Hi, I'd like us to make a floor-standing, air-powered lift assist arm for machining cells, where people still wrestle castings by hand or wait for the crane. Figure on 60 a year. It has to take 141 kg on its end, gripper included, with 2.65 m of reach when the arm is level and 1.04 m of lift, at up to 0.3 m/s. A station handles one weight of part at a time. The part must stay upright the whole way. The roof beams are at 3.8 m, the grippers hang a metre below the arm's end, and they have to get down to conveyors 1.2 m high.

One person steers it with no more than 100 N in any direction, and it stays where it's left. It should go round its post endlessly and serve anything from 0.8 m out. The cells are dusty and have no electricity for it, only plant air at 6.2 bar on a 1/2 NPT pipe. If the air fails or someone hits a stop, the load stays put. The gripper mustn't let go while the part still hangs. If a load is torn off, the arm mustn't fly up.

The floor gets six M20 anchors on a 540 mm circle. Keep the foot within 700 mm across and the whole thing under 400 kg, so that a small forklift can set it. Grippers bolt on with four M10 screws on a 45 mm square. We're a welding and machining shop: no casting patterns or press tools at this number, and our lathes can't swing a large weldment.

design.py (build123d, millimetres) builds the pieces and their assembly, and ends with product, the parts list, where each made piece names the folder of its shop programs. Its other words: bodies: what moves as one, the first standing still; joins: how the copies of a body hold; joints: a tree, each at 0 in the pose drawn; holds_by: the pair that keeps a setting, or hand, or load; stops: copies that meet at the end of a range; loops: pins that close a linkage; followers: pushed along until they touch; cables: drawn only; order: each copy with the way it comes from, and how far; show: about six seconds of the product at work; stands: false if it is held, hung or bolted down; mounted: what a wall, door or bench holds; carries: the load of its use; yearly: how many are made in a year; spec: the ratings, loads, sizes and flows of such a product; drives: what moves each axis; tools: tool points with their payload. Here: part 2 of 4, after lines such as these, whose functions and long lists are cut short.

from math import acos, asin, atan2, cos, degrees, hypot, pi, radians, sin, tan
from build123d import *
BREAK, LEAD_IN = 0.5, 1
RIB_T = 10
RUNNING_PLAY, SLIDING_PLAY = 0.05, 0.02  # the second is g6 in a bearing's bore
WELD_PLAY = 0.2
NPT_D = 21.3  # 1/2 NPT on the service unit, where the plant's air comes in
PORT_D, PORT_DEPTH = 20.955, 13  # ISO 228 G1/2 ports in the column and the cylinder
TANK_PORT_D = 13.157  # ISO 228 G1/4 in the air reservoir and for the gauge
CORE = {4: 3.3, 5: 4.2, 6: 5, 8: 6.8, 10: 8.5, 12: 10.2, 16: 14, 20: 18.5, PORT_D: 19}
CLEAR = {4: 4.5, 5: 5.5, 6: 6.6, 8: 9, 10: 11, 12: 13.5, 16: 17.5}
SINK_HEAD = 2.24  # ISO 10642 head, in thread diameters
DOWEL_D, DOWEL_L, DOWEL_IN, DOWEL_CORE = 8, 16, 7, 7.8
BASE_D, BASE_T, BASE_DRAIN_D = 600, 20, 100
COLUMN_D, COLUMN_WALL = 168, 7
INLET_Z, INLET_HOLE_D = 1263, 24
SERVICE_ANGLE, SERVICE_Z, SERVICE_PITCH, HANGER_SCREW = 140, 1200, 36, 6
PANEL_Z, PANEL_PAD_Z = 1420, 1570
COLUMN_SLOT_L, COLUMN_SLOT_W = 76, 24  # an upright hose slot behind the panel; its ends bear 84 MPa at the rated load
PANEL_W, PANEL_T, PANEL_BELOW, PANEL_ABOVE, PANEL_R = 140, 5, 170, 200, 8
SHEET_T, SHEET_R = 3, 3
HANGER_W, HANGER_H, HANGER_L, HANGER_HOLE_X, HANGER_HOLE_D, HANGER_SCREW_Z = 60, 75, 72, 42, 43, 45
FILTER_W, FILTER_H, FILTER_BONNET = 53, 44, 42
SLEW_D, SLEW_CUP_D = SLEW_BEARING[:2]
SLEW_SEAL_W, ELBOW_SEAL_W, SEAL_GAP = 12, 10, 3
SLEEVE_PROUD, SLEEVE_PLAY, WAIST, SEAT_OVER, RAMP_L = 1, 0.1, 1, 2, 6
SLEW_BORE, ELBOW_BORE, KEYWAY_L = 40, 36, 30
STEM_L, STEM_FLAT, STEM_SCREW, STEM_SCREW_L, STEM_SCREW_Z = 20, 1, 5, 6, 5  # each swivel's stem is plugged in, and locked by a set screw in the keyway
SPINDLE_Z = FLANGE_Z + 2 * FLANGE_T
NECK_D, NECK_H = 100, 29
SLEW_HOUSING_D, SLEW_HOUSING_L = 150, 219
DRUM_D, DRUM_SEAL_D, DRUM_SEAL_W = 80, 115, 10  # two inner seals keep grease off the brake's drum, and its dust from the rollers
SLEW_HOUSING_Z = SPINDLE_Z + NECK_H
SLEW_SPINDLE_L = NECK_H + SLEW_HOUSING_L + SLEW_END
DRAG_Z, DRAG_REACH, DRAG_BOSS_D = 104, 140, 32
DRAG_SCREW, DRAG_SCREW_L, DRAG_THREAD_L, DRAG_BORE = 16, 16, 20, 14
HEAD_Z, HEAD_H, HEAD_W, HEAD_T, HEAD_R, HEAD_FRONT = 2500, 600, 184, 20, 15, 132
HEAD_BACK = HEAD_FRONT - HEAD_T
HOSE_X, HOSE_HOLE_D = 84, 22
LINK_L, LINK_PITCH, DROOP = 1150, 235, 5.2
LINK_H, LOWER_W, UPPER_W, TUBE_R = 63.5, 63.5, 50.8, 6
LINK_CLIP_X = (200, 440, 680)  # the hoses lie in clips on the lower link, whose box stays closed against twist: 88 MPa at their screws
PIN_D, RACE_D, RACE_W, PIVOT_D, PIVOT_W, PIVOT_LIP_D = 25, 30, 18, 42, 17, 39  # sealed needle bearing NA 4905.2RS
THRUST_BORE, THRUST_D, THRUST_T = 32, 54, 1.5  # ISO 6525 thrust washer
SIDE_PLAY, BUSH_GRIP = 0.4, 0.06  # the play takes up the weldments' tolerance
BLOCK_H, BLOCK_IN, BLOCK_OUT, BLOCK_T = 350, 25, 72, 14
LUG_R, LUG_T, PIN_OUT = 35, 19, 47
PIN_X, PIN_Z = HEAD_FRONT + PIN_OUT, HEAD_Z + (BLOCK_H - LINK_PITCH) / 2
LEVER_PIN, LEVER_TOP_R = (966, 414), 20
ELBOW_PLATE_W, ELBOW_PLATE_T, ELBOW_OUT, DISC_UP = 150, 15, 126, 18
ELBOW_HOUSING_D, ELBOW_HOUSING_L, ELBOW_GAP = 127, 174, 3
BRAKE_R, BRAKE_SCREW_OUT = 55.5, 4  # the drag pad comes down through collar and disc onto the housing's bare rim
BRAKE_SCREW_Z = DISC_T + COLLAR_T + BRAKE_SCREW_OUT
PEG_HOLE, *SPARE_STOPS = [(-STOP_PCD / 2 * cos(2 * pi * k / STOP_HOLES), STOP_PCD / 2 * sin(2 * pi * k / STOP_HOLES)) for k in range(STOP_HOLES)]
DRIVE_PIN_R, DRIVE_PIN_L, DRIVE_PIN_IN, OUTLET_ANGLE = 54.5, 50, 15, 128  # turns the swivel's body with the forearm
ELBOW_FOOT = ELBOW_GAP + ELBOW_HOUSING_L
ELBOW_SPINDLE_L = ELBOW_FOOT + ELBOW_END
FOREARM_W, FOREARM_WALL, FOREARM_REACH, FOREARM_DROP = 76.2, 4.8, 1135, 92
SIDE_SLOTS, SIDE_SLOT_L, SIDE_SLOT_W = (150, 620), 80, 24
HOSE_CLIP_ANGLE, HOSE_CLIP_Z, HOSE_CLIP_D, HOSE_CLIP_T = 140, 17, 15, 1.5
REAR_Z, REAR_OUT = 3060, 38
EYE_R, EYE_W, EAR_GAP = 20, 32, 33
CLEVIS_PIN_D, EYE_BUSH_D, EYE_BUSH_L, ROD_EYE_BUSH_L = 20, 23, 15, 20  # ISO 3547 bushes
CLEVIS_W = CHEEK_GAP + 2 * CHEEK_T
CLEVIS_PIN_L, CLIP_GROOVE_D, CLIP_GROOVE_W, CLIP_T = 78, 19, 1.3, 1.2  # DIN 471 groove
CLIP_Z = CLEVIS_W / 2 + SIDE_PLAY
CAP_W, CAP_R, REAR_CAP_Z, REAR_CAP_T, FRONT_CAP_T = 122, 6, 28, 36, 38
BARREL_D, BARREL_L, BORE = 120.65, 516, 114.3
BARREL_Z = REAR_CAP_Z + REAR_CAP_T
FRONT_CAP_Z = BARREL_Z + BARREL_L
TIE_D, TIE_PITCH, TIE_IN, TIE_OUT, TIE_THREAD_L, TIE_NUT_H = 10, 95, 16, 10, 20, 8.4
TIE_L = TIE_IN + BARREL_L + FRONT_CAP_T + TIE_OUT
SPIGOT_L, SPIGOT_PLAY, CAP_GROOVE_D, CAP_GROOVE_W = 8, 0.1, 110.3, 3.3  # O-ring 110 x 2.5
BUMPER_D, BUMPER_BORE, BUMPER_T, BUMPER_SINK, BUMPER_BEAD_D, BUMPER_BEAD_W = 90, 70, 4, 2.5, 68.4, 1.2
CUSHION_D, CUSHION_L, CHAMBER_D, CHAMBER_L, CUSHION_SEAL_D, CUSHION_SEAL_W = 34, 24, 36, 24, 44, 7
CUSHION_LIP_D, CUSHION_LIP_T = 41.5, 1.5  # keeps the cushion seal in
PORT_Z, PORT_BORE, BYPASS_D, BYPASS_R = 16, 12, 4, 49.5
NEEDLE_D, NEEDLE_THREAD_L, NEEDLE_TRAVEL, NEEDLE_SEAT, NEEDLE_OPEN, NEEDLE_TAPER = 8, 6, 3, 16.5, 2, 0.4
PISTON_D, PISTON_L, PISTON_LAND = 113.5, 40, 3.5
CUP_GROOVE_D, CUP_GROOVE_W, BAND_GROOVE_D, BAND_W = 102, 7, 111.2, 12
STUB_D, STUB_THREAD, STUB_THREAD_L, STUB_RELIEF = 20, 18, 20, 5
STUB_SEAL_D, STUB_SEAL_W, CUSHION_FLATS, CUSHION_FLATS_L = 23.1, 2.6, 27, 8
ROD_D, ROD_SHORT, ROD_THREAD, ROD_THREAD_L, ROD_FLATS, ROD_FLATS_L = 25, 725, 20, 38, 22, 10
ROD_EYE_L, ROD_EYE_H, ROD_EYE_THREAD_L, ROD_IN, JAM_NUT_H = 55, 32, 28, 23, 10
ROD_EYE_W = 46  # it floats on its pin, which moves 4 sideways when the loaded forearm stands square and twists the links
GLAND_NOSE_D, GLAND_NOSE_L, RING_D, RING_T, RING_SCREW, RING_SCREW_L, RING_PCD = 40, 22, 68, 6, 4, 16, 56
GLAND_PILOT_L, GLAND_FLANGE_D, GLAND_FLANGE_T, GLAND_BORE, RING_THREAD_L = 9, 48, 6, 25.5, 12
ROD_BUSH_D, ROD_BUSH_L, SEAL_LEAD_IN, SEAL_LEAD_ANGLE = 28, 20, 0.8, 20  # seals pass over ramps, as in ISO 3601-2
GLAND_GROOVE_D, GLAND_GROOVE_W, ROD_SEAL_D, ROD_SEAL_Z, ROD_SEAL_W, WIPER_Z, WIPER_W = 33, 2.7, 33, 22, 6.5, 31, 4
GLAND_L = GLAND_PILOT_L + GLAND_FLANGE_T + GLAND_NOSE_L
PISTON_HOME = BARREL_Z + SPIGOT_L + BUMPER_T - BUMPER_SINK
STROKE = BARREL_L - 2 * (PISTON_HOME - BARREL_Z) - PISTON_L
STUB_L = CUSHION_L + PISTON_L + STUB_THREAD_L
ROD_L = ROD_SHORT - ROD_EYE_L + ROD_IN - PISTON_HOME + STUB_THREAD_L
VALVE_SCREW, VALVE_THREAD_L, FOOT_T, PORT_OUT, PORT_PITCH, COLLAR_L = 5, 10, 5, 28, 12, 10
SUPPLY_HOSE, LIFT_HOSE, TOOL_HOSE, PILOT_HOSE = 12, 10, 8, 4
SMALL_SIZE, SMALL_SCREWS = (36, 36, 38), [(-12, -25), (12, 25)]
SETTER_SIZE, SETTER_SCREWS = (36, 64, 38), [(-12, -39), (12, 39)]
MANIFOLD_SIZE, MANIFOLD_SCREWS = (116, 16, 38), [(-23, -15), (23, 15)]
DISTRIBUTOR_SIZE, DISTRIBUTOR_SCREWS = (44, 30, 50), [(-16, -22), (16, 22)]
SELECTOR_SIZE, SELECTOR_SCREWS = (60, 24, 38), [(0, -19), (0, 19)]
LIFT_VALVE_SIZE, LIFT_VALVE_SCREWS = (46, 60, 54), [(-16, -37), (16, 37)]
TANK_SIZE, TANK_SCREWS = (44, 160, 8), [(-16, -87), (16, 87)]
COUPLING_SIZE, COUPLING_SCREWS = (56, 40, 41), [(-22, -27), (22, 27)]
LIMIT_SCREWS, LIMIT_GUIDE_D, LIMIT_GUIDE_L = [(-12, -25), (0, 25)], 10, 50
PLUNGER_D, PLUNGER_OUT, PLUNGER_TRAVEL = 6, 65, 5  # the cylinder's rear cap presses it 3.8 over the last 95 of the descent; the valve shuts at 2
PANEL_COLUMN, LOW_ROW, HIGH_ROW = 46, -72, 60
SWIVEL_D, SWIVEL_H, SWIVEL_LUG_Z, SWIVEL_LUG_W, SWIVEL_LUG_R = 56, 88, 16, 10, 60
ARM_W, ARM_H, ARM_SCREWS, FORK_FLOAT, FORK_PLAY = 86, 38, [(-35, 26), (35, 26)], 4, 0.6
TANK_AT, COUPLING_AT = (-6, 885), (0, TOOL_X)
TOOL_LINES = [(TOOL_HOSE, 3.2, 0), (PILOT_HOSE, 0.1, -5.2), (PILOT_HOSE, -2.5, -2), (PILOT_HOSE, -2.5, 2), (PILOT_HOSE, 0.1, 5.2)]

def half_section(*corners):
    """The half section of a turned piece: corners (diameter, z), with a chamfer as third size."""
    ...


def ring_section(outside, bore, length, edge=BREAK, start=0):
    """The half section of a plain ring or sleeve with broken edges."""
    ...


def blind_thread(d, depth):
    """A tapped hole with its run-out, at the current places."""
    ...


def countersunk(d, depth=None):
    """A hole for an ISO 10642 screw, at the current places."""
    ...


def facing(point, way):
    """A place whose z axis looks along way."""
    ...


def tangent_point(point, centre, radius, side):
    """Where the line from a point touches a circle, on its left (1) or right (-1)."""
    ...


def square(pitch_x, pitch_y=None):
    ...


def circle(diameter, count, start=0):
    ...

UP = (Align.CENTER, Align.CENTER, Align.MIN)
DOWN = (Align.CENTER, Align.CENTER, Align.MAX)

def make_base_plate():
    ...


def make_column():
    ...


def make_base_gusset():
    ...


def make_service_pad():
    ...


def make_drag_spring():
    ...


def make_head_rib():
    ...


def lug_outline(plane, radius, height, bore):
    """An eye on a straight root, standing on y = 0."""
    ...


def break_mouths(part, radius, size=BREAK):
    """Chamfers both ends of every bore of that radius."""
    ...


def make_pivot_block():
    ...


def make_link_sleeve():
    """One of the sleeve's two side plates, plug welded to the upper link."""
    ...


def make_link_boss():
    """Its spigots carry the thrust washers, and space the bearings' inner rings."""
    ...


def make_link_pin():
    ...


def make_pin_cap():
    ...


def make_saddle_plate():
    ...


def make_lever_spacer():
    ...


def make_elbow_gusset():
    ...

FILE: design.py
# ================================================================ bought: the cylinder
def cap_body(thickness, side):
    """What both caps share. The barrel bears on z = 0; its spigot, bumper and cushion lie toward -z, its port on that side of y."""
    spigot, face = BORE - SPIGOT_PLAY, -SPIGOT_L
    groove = (face - CAP_GROOVE_W) / 2
    with BuildPart() as part:
        with BuildSketch():
            RectangleRounded(CAP_W, CAP_W, CAP_R)
        extrude(amount=thickness)
        revolve(half_section(
            (0, face), (spigot, face, BREAK), (spigot, groove), (CAP_GROOVE_D, groove), (CAP_GROOVE_D, groove + CAP_GROOVE_W),
            (spigot, groove + CAP_GROOVE_W), (spigot, 0), (0, 0)), Axis.Z)
        with BuildSketch(Plane.XY.offset(face)):
            Circle(BUMPER_D / 2)
            Circle(BUMPER_BORE / 2, mode=Mode.SUBTRACT)
        extrude(amount=BUMPER_SINK, mode=Mode.SUBTRACT)
        revolve(groove_section(BUMPER_BEAD_D, BUMPER_D, face + BUMPER_SINK - BUMPER_BEAD_W, BUMPER_BEAD_W), Axis.Z, mode=Mode.SUBTRACT)
        revolve(groove_section(0, CUSHION_SEAL_D, face + CUSHION_LIP_T, CUSHION_SEAL_W), Axis.Z, mode=Mode.SUBTRACT)
        with Locations((0, 0, face)):
            Hole(CUSHION_LIP_D / 2, CUSHION_LIP_T)
            Hole(CHAMBER_D / 2, SPIGOT_L + CHAMBER_L)
        with Locations(facing((0, side * CAP_W / 2, PORT_Z), (0, side, 0))):
            blind_thread(PORT_D, PORT_DEPTH)
            Hole(PORT_BORE / 2, CAP_W / 2)
        with Locations(facing((-CAP_W / 2, 0, PORT_Z), (-1, 0, 0))):
            Hole(NEEDLE_D / 2, NEEDLE_THREAD_L + NEEDLE_TRAVEL)
            Hole(CORE[NEEDLE_D] / 2, NEEDLE_SEAT)
            Hole(BYPASS_D / 2, CAP_W / 2)
        with Locations((-BYPASS_R, 0, face)):
            Hole(BYPASS_D / 2, SPIGOT_L + PORT_Z)
    return part.part


def make_rear_cap():
    with BuildPart() as part:
        add(cap_body(REAR_CAP_T, -1))
        for y in (-CLEVIS_W / 2, EAR_GAP / 2):
            extrude(lug_outline(Plane((0, y, REAR_CAP_T), (-1, 0, 0), (0, 1, 0)), EYE_R, REAR_CAP_Z, CLEVIS_PIN_D), (CLEVIS_W - EAR_GAP) / 2)
        mouths = [e for e in part.edges().filter_by(GeomType.CIRCLE) if abs(e.radius - CLEVIS_PIN_D / 2) < 1e-6]
        chamfer([e for e in mouths if abs(e.arc_center.Y) > EAR_GAP], BREAK)
        with Locations(*square(TIE_PITCH)):
            blind_thread(TIE_D, TIE_THREAD_L)
    return part.part


def make_front_cap():
    with BuildPart() as part:
        add(cap_body(FRONT_CAP_T, 1))
        with Locations((0, 0, FRONT_CAP_T)):
            CounterBoreHole(CHAMBER_D / 2, GLAND_FLANGE_D / 2, GLAND_FLANGE_T)
            with Locations(*square(TIE_PITCH)):
                Hole(CLEAR[TIE_D] / 2)
            with Locations(*circle(RING_PCD, 4, 45)):
                blind_thread(RING_SCREW, RING_THREAD_L)
        with Locations((0, 0, FRONT_CAP_T - GLAND_FLANGE_T)):
            CounterSinkHole(CHAMBER_D / 2, CHAMBER_D / 2 + SEAL_LEAD_IN, GLAND_PILOT_L, counter_sink_angle=2 * SEAL_LEAD_ANGLE)
    return part.part


def make_barrel():
    with BuildPart() as part:
        revolve(half_section((BORE, 0, LEAD_IN), (BARREL_D, 0), (BARREL_D, BARREL_L), (BORE, BARREL_L, LEAD_IN)), Axis.Z)
    return part.part


def make_tie_rod():
    with BuildPart() as part:
        revolve(half_section((0, 0), (TIE_D, 0, LEAD_IN), (TIE_D, TIE_L, LEAD_IN), (0, TIE_L)), Axis.Z)
    return part.part


PISTON_GROOVES = [(CUP_GROOVE_D, PISTON_LAND, CUP_GROOVE_W), (BAND_GROOVE_D, (PISTON_L - BAND_W) / 2, BAND_W), (CUP_GROOVE_D, PISTON_L - PISTON_LAND - CUP_GROOVE_W, CUP_GROOVE_W)]


def groove_section(inside, outside, start, width):
    return half_section((inside, start), (outside, start), (outside, start + width), (inside, start + width))


def make_piston():
    with BuildPart() as part:
        revolve(ring_section(PISTON_D, STUB_D, PISTON_L), Axis.Z)
        for root, start, width in PISTON_GROOVES:
            revolve(groove_section(root, BORE, start, width), Axis.Z, mode=Mode.SUBTRACT)
        with Locations((0, 0, PISTON_L)):
            Hole(STUB_SEAL_D / 2, STUB_SEAL_W)
    return part.part


def spanner_flats(across, start, length):
    """Two flats on a round piece along z."""
    with Locations((across, 0, start), (-across, 0, start)):
        Box(across, 2 * across, length, align=UP, mode=Mode.SUBTRACT)


def make_piston_rod():
    d, stub, seat, neck = ROD_D - RUNNING_PLAY, STUB_D - RUNNING_PLAY, STUB_THREAD_L + STUB_RELIEF, ROD_L - ROD_THREAD_L
    ramp = (ROD_D - ROD_FLATS) / 2 / tan(radians(SEAL_LEAD_ANGLE))
    with BuildPart() as part:
        revolve(half_section(
            (0, 0), (STUB_THREAD, 0, 1.5), (STUB_THREAD, seat), (stub, seat + 2), (stub, STUB_L), (d, STUB_L), (d, neck, LEAD_IN),
            (ROD_THREAD, neck), (ROD_THREAD, ROD_L, 1.5), (0, ROD_L)), Axis.Z)
        with BuildSketch(Plane.XZ):
            for side in (-1, 1):
                flat, rim = side * ROD_FLATS / 2, side * ROD_D / 2
                Polygon((flat, neck), (flat, neck - ROD_FLATS_L), (rim, neck - ROD_FLATS_L - ramp), (rim, neck), align=None)
        extrude(amount=ROD_D, both=True, mode=Mode.SUBTRACT)
    return part.part


def cushion_section(bore):
    """A cushion spear with its lead toward +z."""
    return half_section((bore, 0), (CUSHION_D, 0), (CUSHION_D, CUSHION_L - 6), (CUSHION_D - 3, CUSHION_L), (bore, CUSHION_L))


def make_cushion_sleeve():
    with BuildPart() as part:
        revolve(cushion_section(STUB_D), Axis.Z)
    return part.part


def make_cushion_nut():
    with BuildPart() as part:
        revolve(cushion_section(STUB_THREAD), Axis.Z)
        spanner_flats(CUSHION_FLATS, CUSHION_L - CUSHION_FLATS_L, CUSHION_FLATS_L)
    return part.part


def make_gland():
    pilot, flange, back = CHAMBER_D - RUNNING_PLAY, GLAND_FLANGE_D - WELD_PLAY, GLAND_PILOT_L + GLAND_FLANGE_T
    with BuildPart() as part:
        revolve(half_section(
            (ROD_BUSH_D, 0, BREAK), (pilot, 0, BREAK), (pilot, GLAND_PILOT_L), (flange, GLAND_PILOT_L), (flange, back), (GLAND_NOSE_D, back),
            (GLAND_NOSE_D, GLAND_L, 1.5), (GLAND_BORE, GLAND_L), (GLAND_BORE, ROD_BUSH_L), (ROD_BUSH_D, ROD_BUSH_L)), Axis.Z)
        revolve(groove_section(GLAND_GROOVE_D, CHAMBER_D, (GLAND_PILOT_L - GLAND_GROOVE_W) / 2, GLAND_GROOVE_W), Axis.Z, mode=Mode.SUBTRACT)
        for start, width in ((ROD_SEAL_Z, ROD_SEAL_W), (WIPER_Z, WIPER_W)):
            revolve(groove_section(ROD_D, ROD_SEAL_D, start, width), Axis.Z, mode=Mode.SUBTRACT)
    return part.part


def make_gland_ring():
    with BuildPart() as part:
        revolve(ring_section(RING_D, GLAND_NOSE_D + WELD_PLAY, RING_T), Axis.Z)
        with Locations((0, 0, RING_T)), Locations(*circle(RING_PCD, 4, 45)):
            countersunk(RING_SCREW)
    return part.part


# ================================================================ the cylinder's eye and pins
def make_rod_eye():
    heels = [(-ROD_EYE_L, side * ROD_EYE_H / 2) for side in (1, -1)]
    upper, lower = tangent_point(heels[0], (0, 0), EYE_R, 1), tangent_point(heels[1], (0, 0), EYE_R, -1)
    with BuildPart() as part:
        with BuildSketch():
            with BuildLine():
                Polyline(upper, *heels, lower)
                ThreePointArc(lower, (EYE_R, 0), upper)
            make_face()
        extrude(amount=ROD_EYE_W / 2, both=True)
        Hole(EYE_BUSH_D / 2)
        break_mouths(part, EYE_BUSH_D / 2)
        with Locations(facing((-ROD_EYE_L, 0, 0), (-1, 0, 0))):
            blind_thread(ROD_THREAD, ROD_EYE_THREAD_L)
    return part.part


def make_clevis_pin():
    d = CLEVIS_PIN_D - RUNNING_PLAY
    with BuildPart() as part:
        revolve(half_section((0, -CLEVIS_PIN_L / 2), (d, -CLEVIS_PIN_L / 2, BREAK), (d, CLEVIS_PIN_L / 2, BREAK), (0, CLEVIS_PIN_L / 2)), Axis.Z)
        for start in (CLIP_Z, -CLIP_Z - CLIP_GROOVE_W):
            revolve(groove_section(CLIP_GROOVE_D, CLEVIS_PIN_D, start, CLIP_GROOVE_W), Axis.Z, mode=Mode.SUBTRACT)
    return part.part


# ================================================================ bought: fasteners
def hex_socket(across, top, depth):
    with BuildSketch(Plane.XY.offset(top - depth)) as socket:
        RegularPolygon(across / 2, 6, major_radius=False)
    return socket.sketch


def make_cap_screw(d, length, head_d, head_h, key):
    with BuildPart() as part:
        revolve(half_section((0, -length), (d, -length, 0.6), (d, 0), (head_d, 0), (head_d, head_h, head_h / 10), (0, head_h)), Axis.Z)
        extrude(hex_socket(key, head_h, 0.55 * head_h), head_h, mode=Mode.SUBTRACT)
    return part.part


def make_countersunk_screw(d, length, key):
    head = SINK_HEAD * d
    with BuildPart() as part:
        revolve(half_section((0, -length), (d, -length, d / 10), (d, (d - head) / 2), (head, 0), (0, 0)), Axis.Z)
        extrude(hex_socket(key, 0, 0.44 * d), d, mode=Mode.SUBTRACT)
    return part.part


def make_set_screw(d, length, key):
    with BuildPart() as part:
        revolve(half_section((0, -length), (d, -length, 0.6), (d, 0), (0, 0)), Axis.Z)
        extrude(hex_socket(key, 0, 0.39 * length), d, mode=Mode.SUBTRACT)
    return part.part


def make_nut(d, across, height):
    corner = across / cos(pi / 6)
    edge = 0.4 * (corner - across)
    with BuildPart() as part:
        extrude(hex_socket(across, 0, 0), height)
        revolve(half_section((d, 0), (across, 0), (corner, edge), (corner, height - edge), (across, height), (d, height)), Axis.Z, mode=Mode.INTERSECT)
    return part.part


def make_dowel(length):
    with BuildPart() as part:
        revolve(half_section((0, 0), (DOWEL_D, 0, 0.8), (DOWEL_D, length, 0.8), (0, length)), Axis.Z)
    return part.part


def make_circlip():
    with BuildPart() as part:
        with BuildSketch():
            with Locations((-0.5, 0)):
                Circle(CLIP_GROOVE_D / 2 + 2.1)
            with Locations((CLIP_GROOVE_D / 2 + 1.5, 0)):
                RectangleRounded(5, 10, 1.5)
                Rectangle(10, 1.5, mode=Mode.SUBTRACT)
                with GridLocations(0, 5.6, 1, 2):
                    Circle(1, mode=Mode.SUBTRACT)
            Circle(CLIP_GROOVE_D / 2, mode=Mode.SUBTRACT)
        extrude(amount=CLIP_T)
    return part.part


def make_lock_nut(d, nut):
    outside, face, height, slot_w, slot_h = nut
    with BuildPart() as part:
        revolve(half_section((d, 0), (face, 0), (outside, 0.25 * height), (outside, height, BREAK), (d, height)), Axis.Z)
        with PolarLocations(outside / 2, 4):
            Box(2 * slot_h, slot_w, height, align=UP, mode=Mode.SUBTRACT)
    return part.part


def make_tab_washer(d, nut, thickness):
    """Its tongue lies in the spindle's keyway, and one tab is bent up into a slot of the nut."""
    outside, face, height, slot_w, slot_h = nut
    with BuildPart() as part:
        with BuildSketch():
            Circle(face / 2)
            with PolarLocations(face / 2, 13):
                Rectangle(outside - face, slot_w - BREAK)
            Circle(d / 2 + SLEEVE_PLAY, mode=Mode.SUBTRACT)
            with Locations((d / 2, 0)):
                Rectangle(2 * slot_h - LEAD_IN, slot_w - WELD_PLAY)
        extrude(amount=thickness)
        with Locations((outside / 2 - thickness / 2, 0, 0)):
            Box(thickness, slot_w - BREAK, height / 2 + thickness, align=UP)
    return part.part


# ================================================================ bought: bearings and seals
def raceway(bore, outside, width, cup_w):
    """A cup's raceway, as diameter and height at its wide and its narrow end."""
    wide = outside - 0.15 * (outside - bore)
    return (wide, width - cup_w), (wide - 2 * cup_w * tan(radians(15)), width)


def make_bearing_cup(bore, outside, width, cone_w, cup_w):
    wide, narrow = raceway(bore, outside, width, cup_w)
    with BuildPart() as part:
        revolve(half_section(wide, (outside, width - cup_w, BREAK), (outside, width, 1.5), narrow), Axis.Z)
    return part.part


def make_bearing_cone(bore, outside, width, cone_w, cup_w, rollers=18):
    """The inner ring with its rollers, which touch the cup's raceway; its large face is z = 0."""
    (wide, start), _ = raceway(bore, outside, width, cup_w)
    roller_r, roller_l, lean, taper, rise, rib = 0.12 * (outside - bore), 0.72 * cone_w, 13, 2, 1.3, 2
    across, along = roller_r * cos(radians(lean)), roller_r * sin(radians(lean))
    x, z = wide / 2 - rise * tan(radians(lean + taper)) - across - 0.01, start + rise - along
    large, small = (2 * (x - across + 0.2 - (at - z + along) * tan(radians(lean - taper))) for at in (rib, cone_w))
    with BuildPart() as part:
        revolve(half_section((bore, 0, 1.5), (large + 7, 0), (large + 7, rib), (large, rib), (small, cone_w), (bore, cone_w, BREAK)), Axis.Z)
        with PolarLocations(0, rollers), Locations(Location((x, 0, z), (0, -lean, 0))):
            Cone(roller_r, roller_r - roller_l * tan(radians(taper)), roller_l, align=UP)
    return part.part


def make_lip_seal(shaft, outside, width):
    """A shaft seal; its closed face is z = 0."""
    with BuildPart() as part:
        revolve(half_section(
            (shaft + 1, 0), (outside, 0), (outside, width, BREAK), (outside - 4, width), (outside - 4, 2), (shaft + 6, 2),
            (shaft + 5, 0.75 * width), (shaft + 2, 0.75 * width), (shaft - 0.4, 0.6 * width), (shaft + 2, 0.3 * width)), Axis.Z)
    return part.part


def make_ring(bore, outside, length):
    with BuildPart() as part:
        revolve(ring_section(outside, bore, length, 0.3), Axis.Z)
    return part.part


def make_bush(bore, outside, length):
    return make_ring(bore, outside + BUSH_GRIP, length)


def make_pivot_bearing():
    return make_ring(RACE_D + RUNNING_PLAY, PIVOT_D, PIVOT_W)


def make_o_ring(bore, cord):
    with BuildPart() as part:
        Torus((bore + cord) / 2, cord / 2)
    return part.part


def make_u_cup(inside, outside, height, squeeze=0.5):
    """A lip seal that opens toward +z."""
    lip = (outside - inside) / 4
    with BuildPart() as part:
        revolve(half_section(
            (inside + 0.2, 0), (outside - 0.2, 0), (outside + squeeze, height), (outside - lip, height), (outside - 1.5 * lip, height / 2),
            (inside + 1.5 * lip, height / 2), (inside + lip, height), (inside - squeeze, height)), Axis.Z)
    return part.part


def make_plain_ring(inside, outside, height):
    with BuildPart() as part:
        Cylinder(outside / 2, height, align=UP)
        Hole(inside / 2)
    return part.part


def make_bumper():
    """Its bead snaps under the rim of the cap's groove."""
    bead = BUMPER_T - BUMPER_BEAD_W
    with BuildPart() as part:
        revolve(half_section((BUMPER_BORE, 0), (BUMPER_D, 0), (BUMPER_D, BUMPER_T), (BUMPER_BEAD_D, BUMPER_T, BREAK), (BUMPER_BEAD_D, bead), (BUMPER_BORE, bead)), Axis.Z)
    return part.part


def make_hose_clip():
    """A P-clip; its foot lies on x = 0, with the screw along the x axis."""
    outer = HOSE_CLIP_D / 2 + HOSE_CLIP_T
    with BuildPart() as part:
        with BuildSketch():
            with Locations((0, 6)):
                Rectangle(2 * HOSE_CLIP_T, HOSE_CLIP_D + 6, align=(Align.MIN, Align.MAX))
            with Locations((outer, -HOSE_CLIP_D)):
                Circle(outer)
                Circle(HOSE_CLIP_D / 2, mode=Mode.SUBTRACT)
        extrude(amount=5, both=True)
        with Locations(facing((2 * HOSE_CLIP_T, 0, 0), (1, 0, 0))):
            Hole(CLEAR[VALVE_SCREW] / 2)
    return part.part


def make_grommet(length, width, wall, lip=2, over=1, web=2.5):
    """A rubber grommet for a round or oval hole in a wall from z = 0 to z = wall."""
    with BuildPart() as part:
        for start, height, more, mode in ((0, wall, 0, Mode.ADD), (-lip, lip, over, Mode.ADD), (wall, lip, over, Mode.ADD), (-lip, wall + 2 * lip, -web, Mode.SUBTRACT)):
            with BuildSketch(Plane.XY.offset(start)):
                SlotOverall(length + 2 * more, width + 2 * more) if length > width else Circle(width / 2 + more)
            extrude(amount=height, mode=mode)
    return part.part


def make_guide_band():
    with BuildPart() as part:
        add(make_plain_ring(BAND_GROOVE_D, BORE - RUNNING_PLAY, BAND_W - WELD_PLAY))
        with Locations((BORE / 2, 0, 0)):
            Box(BAND_W, 2, BAND_W, align=UP, mode=Mode.SUBTRACT)
    return part.part


# ================================================================ bought: air parts
def push_in(point, way, hose, passage):
    """A push-in collar on a valve's face, with its passage into the body."""
    with Locations(facing(point, way)):
        Cylinder(hose / 2 + 3, COLLAR_L, align=UP)
        Cylinder(hose / 2, COLLAR_L, align=UP, mode=Mode.SUBTRACT)
        Cylinder(0.35 * hose, passage, align=DOWN, mode=Mode.SUBTRACT)


def valve_body(size, screws, above=(), below=(), hose=PILOT_HOSE):
    """A valve's block and feet on a wall at x = 0, with push-in ports at these y in its top and bottom."""
    width, height, depth = size
    Box(depth, width, height, align=(Align.MAX, Align.CENTER, Align.CENTER))
    with Locations(*[(0, y, z) for y, z in screws]):
        Box(FOOT_T, 12, 16, align=(Align.MAX, Align.CENTER, Align.CENTER))
    with Locations(*[facing((0, y, z), (1, 0, 0)) for y, z in screws]):
        Hole(CLEAR[VALVE_SCREW] / 2, FOOT_T)
    for side, ports in ((1, above), (-1, below)):
        for y in ports:
            push_in((-PORT_OUT, y, side * height / 2), (0, 0, side), hose, height / 2)


def knob(size, z, *steps):
    """A knob, button or dial on a valve's face, in steps of (diameter, height)."""
    out = size[2]
    for d, height in steps:
        with Locations(facing((-out, 0, z), (-1, 0, 0))):
            Cylinder(d / 2, height, align=UP)
        out += height


MANIFOLD_PORTS = (PANEL_COLUMN, 0, -PANEL_COLUMN)
SELECTOR_PORTS, SELECTOR_OUTLETS = (-24, -11, 11), (-14, 24)  # empty, loaded, held; to the lift valve and to its monitor
SENSOR_FEED = -14
LIFT_PILOT_OUT, LIFT_PILOT_Z, LIFT_OUTLET = 14, 22, 44


def make_panel_manifold():
    with BuildPart() as part:
        valve_body(MANIFOLD_SIZE, MANIFOLD_SCREWS, MANIFOLD_PORTS, [PANEL_COLUMN])
        with Locations((-PORT_OUT, 0, 0)):
            Cylinder(3, MANIFOLD_SIZE[0] - 8, rotation=(90, 0, 0), mode=Mode.SUBTRACT)
    return part.part


def make_setting_regulator():
    with BuildPart() as part:
        valve_body(SETTER_SIZE, SETTER_SCREWS, [0], [0])
        knob(SETTER_SIZE, 16, (30, 8))
        knob(SETTER_SIZE, -16, (18, 14), (26, 16))
    return part.part


def make_threshold_valve():
    """It switches the passage from its side port to its single one by the pressure on its middle port."""
    with BuildPart() as part:
        valve_body(SMALL_SIZE, SMALL_SCREWS, [0, -PORT_PITCH], [0])
        knob(SMALL_SIZE, 0, (16, 4), (8, 6))
    return part.part


def make_stop_button():
    with BuildPart() as part:
        valve_body(SMALL_SIZE, SMALL_SCREWS, [0], [0])
        knob(SMALL_SIZE, 0, (28, 10), (18, 12), (40, 12))
        fillet(part.edges().group_by(Axis.X)[0], 6)
    return part.part


def make_reset_button():
    with BuildPart() as part:
        valve_body(SMALL_SIZE, SMALL_SCREWS, [0], [0])
        knob(SMALL_SIZE, 0, (28, 10), (22, 4))
    return part.part


def make_limit_valve():
    """Its inlet has a push-in above and one below; its plunger's guide passes through the wall."""
    with BuildPart() as part:
        valve_body(SMALL_SIZE, LIMIT_SCREWS, [PORT_PITCH], [0, PORT_PITCH])
        with Locations(facing((0, 0, 0), (1, 0, 0))):
            Cylinder(LIMIT_GUIDE_D / 2, LIMIT_GUIDE_L, align=UP)
        with Locations(facing((LIMIT_GUIDE_L, 0, 0), (1, 0, 0))):
            Hole(PLUNGER_D / 2 + RUNNING_PLAY, LIMIT_GUIDE_L + PLUNGER_TRAVEL)
    return part.part


def make_limit_plunger():
    with BuildPart() as part:
        Cylinder(PLUNGER_D / 2, PLUNGER_OUT - PLUNGER_D / 2, align=UP)
        with Locations((0, 0, PLUNGER_OUT - PLUNGER_D / 2)):
            Sphere(PLUNGER_D / 2)
    return part.part


def make_distributor():
    depth = DISTRIBUTOR_SIZE[2]
    with BuildPart() as part:
        valve_body(DISTRIBUTOR_SIZE, DISTRIBUTOR_SCREWS, above=[0], hose=LIFT_HOSE)
        push_in((-PORT_OUT, 0, -DISTRIBUTOR_SIZE[1] / 2), (0, 0, -1), TOOL_HOSE, DISTRIBUTOR_SIZE[1] / 2)
        push_in((-PORT_OUT, SENSOR_FEED, DISTRIBUTOR_SIZE[1] / 2), (0, 0, 1), PILOT_HOSE, DISTRIBUTOR_SIZE[1] / 2)
        push_in((-depth, 0, 0), (-1, 0, 0), SUPPLY_HOSE, depth - PORT_OUT + 5)
    return part.part

def make_selector():
    with BuildPart() as part:
        valve_body(SELECTOR_SIZE, SELECTOR_SCREWS, SELECTOR_OUTLETS, SELECTOR_PORTS)
        with Locations((-PORT_OUT, 0, 0)):
            Cylinder(3, SELECTOR_SIZE[0] - 6, rotation=(90, 0, 0), mode=Mode.SUBTRACT)
    return part.part


def make_lift_valve():
    width, height, depth = LIFT_VALVE_SIZE
    with BuildPart() as part:
        valve_body(LIFT_VALVE_SIZE, LIFT_VALVE_SCREWS, below=[0], hose=LIFT_HOSE)
        push_in((-LIFT_OUTLET, 0, height / 2), (0, 0, 1), LIFT_HOSE, height / 2)
        with Locations(facing((-depth, 0, 0), (-1, 0, 0))):
            Cone(20, 16, 8, align=UP)
        push_in((-LIFT_PILOT_OUT, -width / 2, LIFT_PILOT_Z), (0, -1, 0), PILOT_HOSE, 8)
    return part.part


# On the rod-end port, screwed into one another: set-down sensor with gauge, lowering valve, blocking valve, hose fuse
STUD_L, BANJO_D, BANJO_H, HEX_H = 11, 30, 20, 8
SENSOR_W, SENSOR_H, SENSOR_FROM, SENSOR_L = 54, 32, 22, 62
SENSOR_INLET, SENSOR_PORTS, GAUGE_X = (11, 17), [(-20, 9), (-20, 22)], 34  # the push-ins: feed, light
LOWERING_W, LOWERING_H, LOWERING_NECK, LOWERING_L, LOWERING_PILOT = 42, 34, 12, 70, (-19, -11)
BLOCKER_D, BLOCKER_L, BLOCKER_PILOT = 30, 50, (-19, 6)
FUSE_D, FUSE_L = 26, 34


def make_set_down_sensor():
    """A banjo with a pressure-decay sensor in its passage; its stud points to -z, its air comes from -x."""
    with BuildPart() as part:
        with BuildSketch():
            Circle(BANJO_D / 2)
            Rectangle(SENSOR_FROM, BANJO_D, align=(Align.MAX, Align.CENTER))
        extrude(amount=BANJO_H)
        with Locations((-SENSOR_FROM, 0, 0)):
            Box(SENSOR_L - SENSOR_FROM, SENSOR_W, SENSOR_H, align=(Align.MAX, Align.CENTER, Align.MIN))
        Cylinder(PORT_D / 2, STUD_L, align=DOWN)
        Hole(5, BANJO_H - 3)
        with Locations(facing((-SENSOR_L, *SENSOR_INLET), (-1, 0, 0))):
            Hole(PORT_D / 2, PORT_DEPTH + 4)
        with Locations(facing((0, 5, 12), (1, 0, 0))):
            Cylinder(5, SENSOR_L - PORT_DEPTH, align=DOWN, mode=Mode.SUBTRACT)
        with Locations((-GAUGE_X, 0, SENSOR_H)):
            Hole(TANK_PORT_D / 2, PORT_DEPTH)
            Hole(2.5, SENSOR_H - 12)
        for at in SENSOR_PORTS:
            push_in((-SENSOR_L, *at), (-1, 0, 0), PILOT_HOSE, 10)
    return part.part


def make_load_gauge():
    with BuildPart() as part:
        extrude(hex_socket(17, 0, 0), 5)
        revolve(half_section((0, -STUD_L), (TANK_PORT_D, -STUD_L), (TANK_PORT_D, 5), (40, 5, LEAD_IN), (40, 22, LEAD_IN), (0, 22)), Axis.Z)
        Hole(1, STUD_L)
    return part.part


def inline_body(stud, d, length):
    """A valve in a round barrel with a hexagon at its foot; its stud points to -z."""
    extrude(hex_socket(d - 2, 0, 0), HEX_H)
    Cylinder(d / 2 - 1, length, align=UP)
    Cylinder(stud / 2, STUD_L, align=DOWN)
    Hole(stud / 4)


def make_lowering_valve():
    """Its stud points to the cylinder; the exhaust's throttle and the hand override stand on its outer face."""
    with BuildPart() as part:
        inline_body(PORT_D, FUSE_D, LOWERING_NECK)
        with Locations((-4, 0, LOWERING_NECK)):
            Box(LOWERING_W, LOWERING_H, LOWERING_L - LOWERING_NECK, align=UP)
        Hole(PORT_D / 4)
        with Locations((0, 0, LOWERING_L)):
            Hole(PORT_D / 2, PORT_DEPTH)
        for z, d, height in ((LOWERING_NECK + 16, 13, 14), (LOWERING_L - 18, 8, 5)):
            with Locations(facing((0, -LOWERING_H / 2, z), (0, -1, 0))):
                Cylinder(d / 2, height, align=UP)
        push_in((*LOWERING_PILOT, LOWERING_L), (0, 0, 1), PILOT_HOSE, 10)
    return part.part


def make_blocking_valve():
    """Its stud points to the cylinder; the pilot enters by a boss on its side."""
    with BuildPart() as part:
        inline_body(PORT_D, BLOCKER_D, BLOCKER_L)
        with BuildSketch(Plane.XY.offset(BLOCKER_L)):
            SlotCenterPoint([v * 0.75 for v in BLOCKER_PILOT], BLOCKER_PILOT, 12)
        extrude(amount=-BLOCKER_L / 2)
        with Locations((0, 0, BLOCKER_L)):
            Hole(PORT_D / 2, PORT_DEPTH)
        Hole(PORT_D / 4)
        push_in((*BLOCKER_PILOT, BLOCKER_L), (0, 0, 1), PILOT_HOSE, 10)
    return part.part


def make_hose_fuse():
    with BuildPart() as part:
        inline_body(PORT_D, FUSE_D, FUSE_L)
        push_in((0, 0, FUSE_L), (0, 0, 1), LIFT_HOSE, 1)
    return part.part


def make_vent_fuse():
    with BuildPart() as part:
        inline_body(PORT_D, FUSE_D + 2, FUSE_L)
        with Locations((0, 0, FUSE_L)):
            Hole(PORT_D / 2, PORT_DEPTH)
    return part.part


CHECK_D, CHECK_L, TANK_D, TANK_WALL = 19, 28, 50, 2


def make_check_valve():
    with BuildPart() as part:
        inline_body(TANK_PORT_D, CHECK_D, CHECK_L)
        push_in((0, 0, CHECK_L), (0, 0, 1), TOOL_HOSE, 1)
    return part.part


def make_reservoir():
    end = TANK_SIZE[1] / 2
    with BuildPart() as part:
        valve_body(TANK_SIZE, TANK_SCREWS)
        with Locations((-PORT_OUT, 0, 0)):
            Cylinder(TANK_D / 2, 2 * end)
            Cylinder(TANK_D / 2 - TANK_WALL, 2 * end - PORT_DEPTH, mode=Mode.SUBTRACT)
        with Locations(facing((-PORT_OUT, 0, -end), (0, 0, -1))):
            Cylinder(TANK_PORT_D / 2 + 3, PORT_DEPTH, align=DOWN)
            Hole(TANK_PORT_D / 2, PORT_DEPTH)
        push_in((-PORT_OUT, 0, end), (0, 0, 1), TOOL_HOSE, PORT_DEPTH)
    return part.part


def make_breather():
    with BuildPart() as part:
        extrude(hex_socket(24, 0, 0), 6)
        Cylinder(PORT_D / 2, STUD_L, align=DOWN)
        Hole(5)
    return part.part


def make_cushion_needle():
    """Its cone fills the seat when it is screwed in by NEEDLE_OPEN."""
    stem, tip, full = BYPASS_D + 1, BYPASS_D - 2, NEEDLE_OPEN - NEEDLE_SEAT
    neck, end = full + (stem - BYPASS_D) / NEEDLE_TAPER, full - (BYPASS_D - tip) / NEEDLE_TAPER
    with BuildPart() as part:
        revolve(half_section((0, end), (tip, end), (stem, neck), (stem, -NEEDLE_THREAD_L), (NEEDLE_D, -NEEDLE_THREAD_L, BREAK), (NEEDLE_D, 0), (0, 0)), Axis.Z)
        extrude(hex_socket(3, 0, 3), 3, mode=Mode.SUBTRACT)
    return part.part


ELBOW_FITTING_H, ELBOW_FITTING_L, ELBOW_FITTING_TOP = 15, 16, 24.5


def make_elbow_fitting(stud, tail=False):
    """A swivel elbow: stud toward -z, hose toward +x; with a tail it takes a second hose behind the wall, else a small branch on its top."""
    with BuildPart() as part:
        extrude(hex_socket(24, 0, 0), 5)
        Cylinder(stud / 2, RIB_T, align=DOWN)
        Cylinder(9.5, ELBOW_FITTING_TOP, align=UP)
        with Locations(facing((0, 0, ELBOW_FITTING_H), (1, 0, 0))):
            Cylinder(9, ELBOW_FITTING_L, align=UP)
        if tail:
            push_in((0, 0, -RIB_T), (0, 0, -1), SUPPLY_HOSE, RIB_T)
        else:
            push_in((0, 0, ELBOW_FITTING_TOP), (0, 0, 1), PILOT_HOSE, ELBOW_FITTING_H)
        Hole(4.5, ELBOW_FITTING_H + 4)
        push_in((ELBOW_FITTING_L, 0, ELBOW_FITTING_H), (1, 0, 0), SUPPLY_HOSE, ELBOW_FITTING_L)
    return part.part


def make_filter_regulator():
    """It hangs by its bonnet; the hanger's underside is z = 0, and air flows toward -y."""
    with BuildPart() as part:
        Box(FILTER_W, FILTER_W, FILTER_H, align=DOWN)
        fillet(part.edges().filter_by(Axis.Z), 6)
        revolve(half_section(
            (0, -150), (12, -150), (12, -136), (48, -136, 10), (48, -FILTER_H),
            (FILTER_BONNET, -FILTER_H), (FILTER_BONNET, 14), (30, 14), (30, 18), (37, 18), (35, 52, 2), (0, 52)), Axis.Z)
        with Locations(facing((FILTER_W / 2, 0, -FILTER_H / 2), (1, 0, 0))):
            Cylinder(19, 16, align=UP)
        with Locations(*[facing((0, side * FILTER_W / 2, -FILTER_H / 2), (0, side, 0)) for side in (-1, 1)]):
            Hole(NPT_D / 2, PORT_DEPTH)
            Hole(6)
    return part.part


def make_panel_nut():
    with BuildPart() as part:
        with BuildSketch():
            RegularPolygon(26, 12)
            Circle(FILTER_BONNET / 2, mode=Mode.SUBTRACT)
        extrude(amount=8)
    return part.part


COCK_L, COCK_D, COCK_BALL, COCK_BORE, COCK_MIDDLE = 52, 32, 22, 12, 20


def quarter_stop(z, start, span):
    """A sector round the valve's stem: the body's and the handle's leave a quarter turn free."""
    with BuildSketch(Plane.YZ.shift_origin((0, 0, z)).offset(COCK_BALL)) as sector:
        with BuildLine():
            rim = CenterArc((0, 0), 8, start, span)
            Polyline(rim @ 1, (0, 0), rim @ 0)
        make_face()
    return sector.sketch


def make_shut_off_body():
    """A ball valve along z, its stud toward -z, its inlet 1/2 NPT, its stem toward +x."""
    with BuildPart() as part:
        revolve(half_section(
            (COCK_BORE, -RIB_T), (NPT_D, -RIB_T), (NPT_D, 0), (COCK_D, 0, 2), (COCK_D, COCK_L - 16, 2), (27, COCK_L - 16), (27, COCK_L, LEAD_IN),
            (NPT_D, COCK_L), (NPT_D, COCK_L - PORT_DEPTH), (COCK_BORE, COCK_L - PORT_DEPTH)), Axis.Z)
        with Locations(facing((COCK_BALL / 2, 0, COCK_MIDDLE), (1, 0, 0))):
            Cylinder(8, 11, align=UP)
        extrude(quarter_stop(COCK_MIDDLE, 90, 90), 3)
        with Locations(facing((COCK_BALL / 2, 0, COCK_MIDDLE), (1, 0, 0))):
            Hole(4 + RUNNING_PLAY, 15)
        with Locations((0, 0, COCK_MIDDLE)):
            Sphere(COCK_BALL / 2 + RUNNING_PLAY, mode=Mode.SUBTRACT)
    return part.part


def make_shut_off_handle():
    """Ball, stem and lockable wing handle, open."""
    with BuildPart() as part:
        Sphere(COCK_BALL / 2)
        with Locations(facing((0, 0, 0), (1, 0, 0))):
            Cylinder(4, 26, align=UP)
        extrude(quarter_stop(0, 180, 180).translate((0.2, 0, 0)), 4)
        with Locations((30.5, 0, 0)):
            Box(10, 10, 38)
        Hole(COCK_BORE / 2, COCK_BALL)
        with Locations(facing((30.5, 0, 13), (0, 1, 0))):
            Hole(3)
    return part.part


def swivel_spigot(bore, length, sockets):
    """The part of a swivel that is plugged into its spindle: it points to -z, and has a flat for the set screw and push-ins (hose, x, y) on its end."""
    spigot = bore - WELD_PLAY
    revolve(half_section((0, -length), (spigot, -length, BREAK), (spigot, 0), (bore + 7, 0), (bore + 7, SWIVEL_RIM), (0, SWIVEL_RIM)), Axis.Z)
    with Locations((bore / 2 - STEM_FLAT, 0, -STEM_SCREW_Z)):
        Box(bore, bore, STEM_SCREW + 2, align=(Align.MIN, Align.CENTER, Align.CENTER), mode=Mode.SUBTRACT)
    for d, x, y in sockets:
        push_in((x, y, -length), (0, 0, -1), d, 5)


def journal_section(start, d, end, collar, gap=0):
    d, low, high = d + 2 * gap, collar - gap, collar + 4 + gap
    return half_section((0, start - gap), (d, start - gap), (d, low), (d + 6, low), (d + 6, high), (d, high), (d, end + gap), (0, end + gap))


SWIVEL_RIM, PASSAGE_PITCH = 2, 11  # each passage takes a ring groove and a seal
SLEW_JOURNAL, SOCKET_R, SOCKET_STEP = (9, 36, 82, 74), 14, 46  # its start, diameter, end and collar
SWIVEL_PORTS = [(8 * k, 54 + PASSAGE_PITCH * k) for k in range(-2, 3)]  # empty, loaded, stop, run, light
SUPPLY_SOCKET, = circle(19, 1, SERVICE_ANGLE)


def pilot_socket(k):
    """The slew stem's five small push-ins lie on an arc toward the control panel; k runs from -2 to 2."""
    return circle(2 * SOCKET_R, 1, SERVICE_ANGLE - 180 + k * SOCKET_STEP)[0]


def make_slew_swivel_stem():
    with BuildPart() as part:
        swivel_spigot(SLEW_BORE, STEM_L, [(SUPPLY_HOSE, *SUPPLY_SOCKET), *[(PILOT_HOSE, *pilot_socket(k)) for k in range(-2, 3)]])
        Cylinder(SLEW_BORE / 2, SLEW_JOURNAL[0], align=UP)
        revolve(journal_section(*SLEW_JOURNAL), Axis.Z)
    return part.part


def make_slew_swivel_body():
    start = SLEW_JOURNAL[0] + BREAK
    with BuildPart() as part:
        revolve(half_section((0, start), (SWIVEL_D, start, LEAD_IN), (SWIVEL_D, SWIVEL_H, LEAD_IN), (0, SWIVEL_H)), Axis.Z)
        with Locations((0, 0, SWIVEL_LUG_Z + SHEET_T / 2)):
            Box(SWIVEL_LUG_R, SWIVEL_LUG_W, SWIVEL_LUG_W, align=(Align.MIN, Align.CENTER, Align.CENTER))
        with Locations((0, *SWIVEL_PORTS[2])):
            Box(SWIVEL_D / 2 + 1, 44, 56, align=(Align.MIN, Align.CENTER, Align.CENTER))
        revolve(journal_section(*SLEW_JOURNAL, RUNNING_PLAY), Axis.Z, mode=Mode.SUBTRACT)
        push_in((0, 0, SWIVEL_H), (0, 0, 1), SUPPLY_HOSE, 8)
        for y, z in SWIVEL_PORTS:
            push_in((SWIVEL_D / 2 + 1, y, z), (1, 0, 0), PILOT_HOSE, 8)
    return part.part


# The elbow's is an in-shaft swivel: its five ring grooves, six seals and bearing lie inside the spindle, and only the outlet head hangs below
ELBOW_SWIVEL_D, ELBOW_SWIVEL_L, ELBOW_NECK_D, ELBOW_HEAD_Z, ELBOW_STEM_L = 42, 38, 26, 8.5, 82
ELBOW_JOURNAL, RING_GROOVE_D, RING_GROOVE_W, RING_GROOVE_Z = (-75, 18, ELBOW_HEAD_Z, -9), 14, 4, -23
ELBOW_PORTS = [(0, 30), (12.5, 26), (5.3, 17), (-5.3, 17), (-12.5, 26)]  # in the order of the tool lines
ELBOW_SOCKETS = [(d, v * (14 - d / 2) / hypot(u, v), -u * (14 - d / 2) / hypot(u, v)) for d, u, v in TOOL_LINES]
TAB_R, TAB_W, OUTLET_FACE_W = 60, 20, 36


def make_elbow_swivel_stem():
    with BuildPart() as part:
        swivel_spigot(ELBOW_BORE, ELBOW_STEM_L, ELBOW_SOCKETS)
        revolve(journal_section(*ELBOW_JOURNAL, RUNNING_PLAY), Axis.Z, mode=Mode.SUBTRACT)
    return part.part


def make_elbow_swivel_body():
    """Its forked tab floats on the drive pin."""
    start, neck, face = ELBOW_HEAD_Z, SWIVEL_RIM + BREAK, ELBOW_SWIVEL_D / 2 + 1
    with BuildPart() as part:
        revolve(half_section(
            (0, neck), (ELBOW_NECK_D, neck), (ELBOW_NECK_D, start), (ELBOW_SWIVEL_D, start, LEAD_IN), (ELBOW_SWIVEL_D, ELBOW_SWIVEL_L, 2), (0, ELBOW_SWIVEL_L)), Axis.Z)
        revolve(journal_section(*ELBOW_JOURNAL), Axis.Z)
        for k in range(len(TOOL_LINES)):
            revolve(groove_section(RING_GROOVE_D, ELBOW_NECK_D, RING_GROOVE_Z - k * PASSAGE_PITCH, RING_GROOVE_W), Axis.Z, mode=Mode.SUBTRACT)
        with BuildSketch(Plane.XY.offset(start)):
            Rectangle(TAB_R, TAB_W, align=(Align.MIN, Align.CENTER))
            with Locations((TAB_R, 0)):
                SlotCenterToCenter(2 * (TAB_R - DRIVE_PIN_R + FORK_FLOAT), DOWEL_D + FORK_PLAY, mode=Mode.SUBTRACT)
        extrude(amount=SHEET_T)
        with Locations((0, 0, start + SHEET_T)):
            Box(face, OUTLET_FACE_W, ELBOW_SWIVEL_L - start - SHEET_T, align=(Align.MIN, Align.CENTER, Align.MIN))
        for (d, *_), (y, z) in zip(TOOL_LINES, ELBOW_PORTS):
            push_in((face, y, z), (1, 0, 0), d, 5)
    return part.part


COUPLING_PORTS, SOCKET_SPREAD = [(-PORT_OUT, TANK_AT[0]), *[(10.2 * k - 35.8, 22) for k in range(4)]], 1.8


def make_tool_coupling():
    """A five-way socket; its locking ring stands clear, for the fingers."""
    _, height, depth = COUPLING_SIZE
    with BuildPart() as part:
        valve_body(COUPLING_SIZE, COUPLING_SCREWS)
        knob(COUPLING_SIZE, 0, (30, 4), (38, 14))
        for (d, u, v), (x, y) in zip(TOOL_LINES, COUPLING_PORTS):
            push_in((x, y, -height / 2), (0, 0, -1), d, height / 3)
            with Locations((-depth - 18, SOCKET_SPREAD * u, SOCKET_SPREAD * v)):
                Cylinder(d / 2, 2 * COLLAR_L, rotation=(0, 90, 0), mode=Mode.SUBTRACT)
    return part.part


# ================================================================ the linkage as it stands
def rod_pin(angle):
    """The lever's pin (x, z) with the links at an angle above level."""
    a = radians(angle)
    return PIN_X + LEVER_PIN[0] * cos(a) - LEVER_PIN[1] * sin(a), PIN_Z + LEVER_PIN[0] * sin(a) + LEVER_PIN[1] * cos(a)


def link_angle(length):
    """The links' angle above level at a length between the cylinder's pins."""
    lever, post = hypot(*LEVER_PIN), hypot(REAR_X - PIN_X, REAR_Z - PIN_Z)
    between = acos((lever ** 2 + post ** 2 - length ** 2) / (2 * lever * post))
    return degrees(atan2(REAR_Z - PIN_Z, REAR_X - PIN_X) - between - atan2(LEVER_PIN[1], LEVER_PIN[0]))


def cylinder_tilt(angle):
    """The cylinder's angle below level."""
    x, z = rod_pin(angle)
    return degrees(atan2(REAR_Z - z, x - REAR_X))


REAR_X = HEAD_FRONT + REAR_OUT
ROD_X, ROD_Z = rod_pin(-DROOP)
CYLINDER_L = hypot(ROD_X - REAR_X, ROD_Z - REAR_Z)
EXTENDED = CYLINDER_L - ROD_SHORT
LOWEST, HIGHEST = link_angle(ROD_SHORT + STROKE), link_angle(ROD_SHORT)
OUTER_X, OUTER_Z = PIN_X + LINK_L * cos(radians(DROOP)), PIN_Z - LINK_L * sin(radians(DROOP))
ELBOW_X = OUTER_X + PIN_OUT + ELBOW_PLATE_T + ELBOW_OUT
ELBOW_Z = OUTER_Z - (BLOCK_H - LINK_PITCH) / 2 + DISC_UP

FLOOR = Rot(0, 0, -90)  # in this frame x runs out along the arm, and -y is its near side
FLIP, TO_X, TO_BACK, TO_NEAR, TO_FAR = Rot(180, 0, 0), Rot(0, 90, 0), Rot(0, -90, 0), Rot(90, 0, 0), Rot(-90, 0, 0)
ACROSS = Location(Plane.YZ)
SIDES = (TO_NEAR, TO_FAR)
INLET = FLOOR * Pos(0, COLUMN_D / 2, INLET_Z) * TO_FAR
SERVICE = FLOOR * Rot(0, 0, SERVICE_ANGLE) * Pos(COLUMN_D / 2 + RIB_T + PANEL_T, 0, 0)
PANEL = SERVICE * Pos(0, 0, PANEL_Z) * Rot(0, 0, 180)
FILTER = SERVICE * Pos(HANGER_HOLE_X, 0, SERVICE_Z - HANGER_SCREW_Z)
FILTER_OUT = FILTER * Pos(0, -FILTER_W / 2, -FILTER_H / 2) * TO_NEAR * Rot(0, 0, 115)
COCK = FILTER * Pos(0, FILTER_W / 2, -FILTER_H / 2) * TO_FAR
INLET_ELBOW = INLET * Pos(0, 0, RIB_T) * Rot(0, 0, 120)
SLEW_LOW = FLOOR * Pos(0, 0, SLEW_HOUSING_Z)
SLEW_HIGH = SLEW_LOW * Pos(0, 0, SLEW_HOUSING_L) * FLIP
SLEW_TOP = FLOOR * Pos(0, 0, SPINDLE_Z + SLEW_SPINDLE_L)
KEYED = Rot(0, 0, 180)  # the slew spindle's keyway looks to the open back of the head
SLEW_STEM, SLEW_LOCK = SLEW_TOP * KEYED, SLEW_HIGH * FLIP * KEYED
SLEW_DRAG = FLOOR * Pos(0, 0, SLEW_HOUSING_Z + DRAG_Z) * TO_BACK
HEAD_WALL = FLOOR * Pos(HEAD_BACK, 0, 0)
HEAD_TOP = HEAD_WALL * Pos(0, 0, REAR_Z)
HEAD_FACE = FLOOR * Pos(HEAD_FRONT, 0, PIN_Z + LINK_PITCH / 2) * ACROSS
ELBOW_FACE = FLOOR * Pos(OUTER_X + PIN_OUT, 0, OUTER_Z + LINK_PITCH / 2) * Rot(0, 0, 180) * ACROSS
BLOCKS = [face * Rot(0, 0, turn) for face in (HEAD_FACE, ELBOW_FACE) for turn in (0, 180)]
BRACKET = FLOOR * Pos(HEAD_FRONT, 0, REAR_Z) * ACROSS
LOWER, UPPER = (FLOOR * Pos(PIN_X, 0, PIN_Z + up) * Rot(0, DROOP, 0) for up in (0, LINK_PITCH))
PIVOTS = [link * Pos(x, 0, 0) for link in (LOWER, UPPER) for x in (0, LINK_L)]
PIVOT_SIDES = [pivot * side for pivot in PIVOTS for side in SIDES]
LINK_CLIPS = [LOWER * Pos(x, 0, LINK_H / 2) * Rot(0, 0, 180) * TO_BACK for x in LINK_CLIP_X]
ELBOW = FLOOR * Pos(ELBOW_X, 0, ELBOW_Z)
ELBOW_LOW, ELBOW_HIGH = ELBOW * Pos(0, 0, -ELBOW_FOOT), ELBOW * Pos(0, 0, -ELBOW_GAP) * FLIP
ELBOW_STOP = ELBOW * Pos(*PEG_HOLE) * FLIP
ELBOW_SWIVEL = ELBOW * Pos(0, 0, -ELBOW_SPINDLE_L) * FLIP
ELBOW_OUTLET = ELBOW_SWIVEL * Rot(0, 0, -OUTLET_ANGLE)
HOSE_CLIP = ELBOW_LOW * Rot(0, 0, HOSE_CLIP_ANGLE) * Pos(ELBOW_HOUSING_D / 2, 0, HOSE_CLIP_Z)
FOREARM = ELBOW * Pos(0, 0, -FOREARM_DROP)
FOREARM_SIDE = FOREARM * Pos(0, FOREARM_W / 2, 0) * Rot(0, 90, -90)
CHECK = FOREARM_SIDE * Pos(-PORT_OUT, *TANK_AT) * Pos(0, 0, -TANK_SIZE[1] / 2) * FLIP
REAR_PIVOT = FLOOR * Pos(REAR_X, 0, REAR_Z) * Rot(0, cylinder_tilt(-DROOP), 0)
ROD_PIVOT = REAR_PIVOT * Pos(CYLINDER_L, 0, 0)
CYLINDER = REAR_PIVOT * TO_X
CAPS = [CYLINDER * Pos(0, 0, BARREL_Z) * FLIP, CYLINDER * Pos(0, 0, FRONT_CAP_Z)]
CAP_FACE = CAPS[1] * Pos(0, 0, FRONT_CAP_T)
GLAND = CAP_FACE * Pos(0, 0, -GLAND_PILOT_L - GLAND_FLANGE_T)
PISTON = CYLINDER * Pos(0, 0, PISTON_HOME + EXTENDED)
SENSOR = REAR_PIVOT * Pos(FRONT_CAP_Z + PORT_Z, CAP_W / 2, 0) * TO_FAR
LOWERING = SENSOR * Pos(-SENSOR_L, *SENSOR_INLET) * TO_BACK * Rot(0, 0, 90)
BLOCKER = LOWERING * Pos(0, 0, LOWERING_L)
HOSE_FUSE = BLOCKER * Pos(0, 0, BLOCKER_L)
VENT = REAR_PIVOT * Pos(BARREL_Z - PORT_Z, CAP_W / 2, 0) * TO_FAR


def on(wall, at, out=0):
    return wall * Pos(-out, *at)


if __name__ == "__main__":
    slew_seal, drum_seal = make_lip_seal(NECK_D, SLEW_CUP_D, SLEW_SEAL_W), make_lip_seal(DRUM_D, DRUM_SEAL_D, DRUM_SEAL_W)
    base_gusset, head_rib, elbow_gusset, saddle_plate = make_base_gusset(), make_head_rib(), make_elbow_gusset(), make_saddle_plate()
    pivot_block, link_boss, link_pin, pin_cap = make_pivot_block(), make_link_boss(), make_link_pin(), make_pin_cap()
    lever_spacer, tie_rod, clevis_pin, drag_spring = make_lever_spacer(), make_tie_rod(), make_clevis_pin(), make_drag_spring()
    service_pad, link_sleeve = make_service_pad(), make_link_sleeve()
    pivot_bearing, pivot_race, thrust_washer = make_pivot_bearing(), make_ring(PIN_D, RACE_D, RACE_W), make_plain_ring(THRUST_BORE, THRUST_D, THRUST_T)
    bracket_bush, rod_eye_bush = make_bush(CLEVIS_PIN_D, EYE_BUSH_D, EYE_BUSH_L), make_bush(CLEVIS_PIN_D, EYE_BUSH_D, ROD_EYE_BUSH_L)
    flange_screw, collar_screw, block_screw = make_cap_screw(16, 25, 24, 9, 12), make_cap_screw(12, 35, 18, 12, 10), make_cap_screw(8, 16, 13, 8, 6)
    foot_screw = make_cap_screw(10, 35, 16, 10, 8)
    hanger_screw, panel_screw, valve_screw = make_cap_screw(6, 16, 10, 6, 5), make_cap_screw(6, 12, 10, 6, 5), make_cap_screw(5, 12, 8.5, 5, 4)
    pin_screw, spacer_screw, ring_screw = make_countersunk_screw(10, 25, 6), make_countersunk_screw(6, 20, 4), make_countersunk_screw(RING_SCREW, RING_SCREW_L, 2.5)
    drag_screw, stem_screw = make_set_screw(DRAG_SCREW, DRAG_SCREW_L, 8), make_set_screw(STEM_SCREW, STEM_SCREW_L, 2.5)
    tie_nut, dowel, circlip = make_nut(TIE_D, 16, TIE_NUT_H), make_dowel(DOWEL_L), make_circlip()
    cap_seal, bumper, needle = make_o_ring(110, 2.5), make_bumper(), make_cushion_needle()
    cushion_seal, piston_seal = make_plain_ring(CUSHION_D, CUSHION_SEAL_D, CUSHION_SEAL_W), make_u_cup(CUP_GROOVE_D, BORE, CUP_GROOVE_W - BREAK)
    setting_regulator, threshold_valve, head_plate_grommet = make_setting_regulator(), make_threshold_valve(), make_grommet(HOSE_HOLE_D, HOSE_HOLE_D, HEAD_T)
    hose_clip, forearm_grommet = make_hose_clip(), make_grommet(SIDE_SLOT_L, SIDE_SLOT_W, FOREARM_WALL)
    drag_seats = [SLEW_DRAG * Pos(0, 0, DRAG_REACH), ELBOW * Pos(BRAKE_R, 0, BRAKE_SCREW_Z)]

    assembly = Compound(children=[
        FLOOR * make_base_plate(),  # Base plate-1
        FLOOR * Rot(0, 0, SERVICE_ANGLE) * Pos(0, 0, BASE_T) * make_column(),  # Column-1
        SERVICE * Pos(-RIB_T - PANEL_T, 0, PANEL_Z) * TO_BACK * make_grommet(COLUMN_SLOT_L, COLUMN_SLOT_W, COLUMN_WALL + 1),  # Column grommet-1
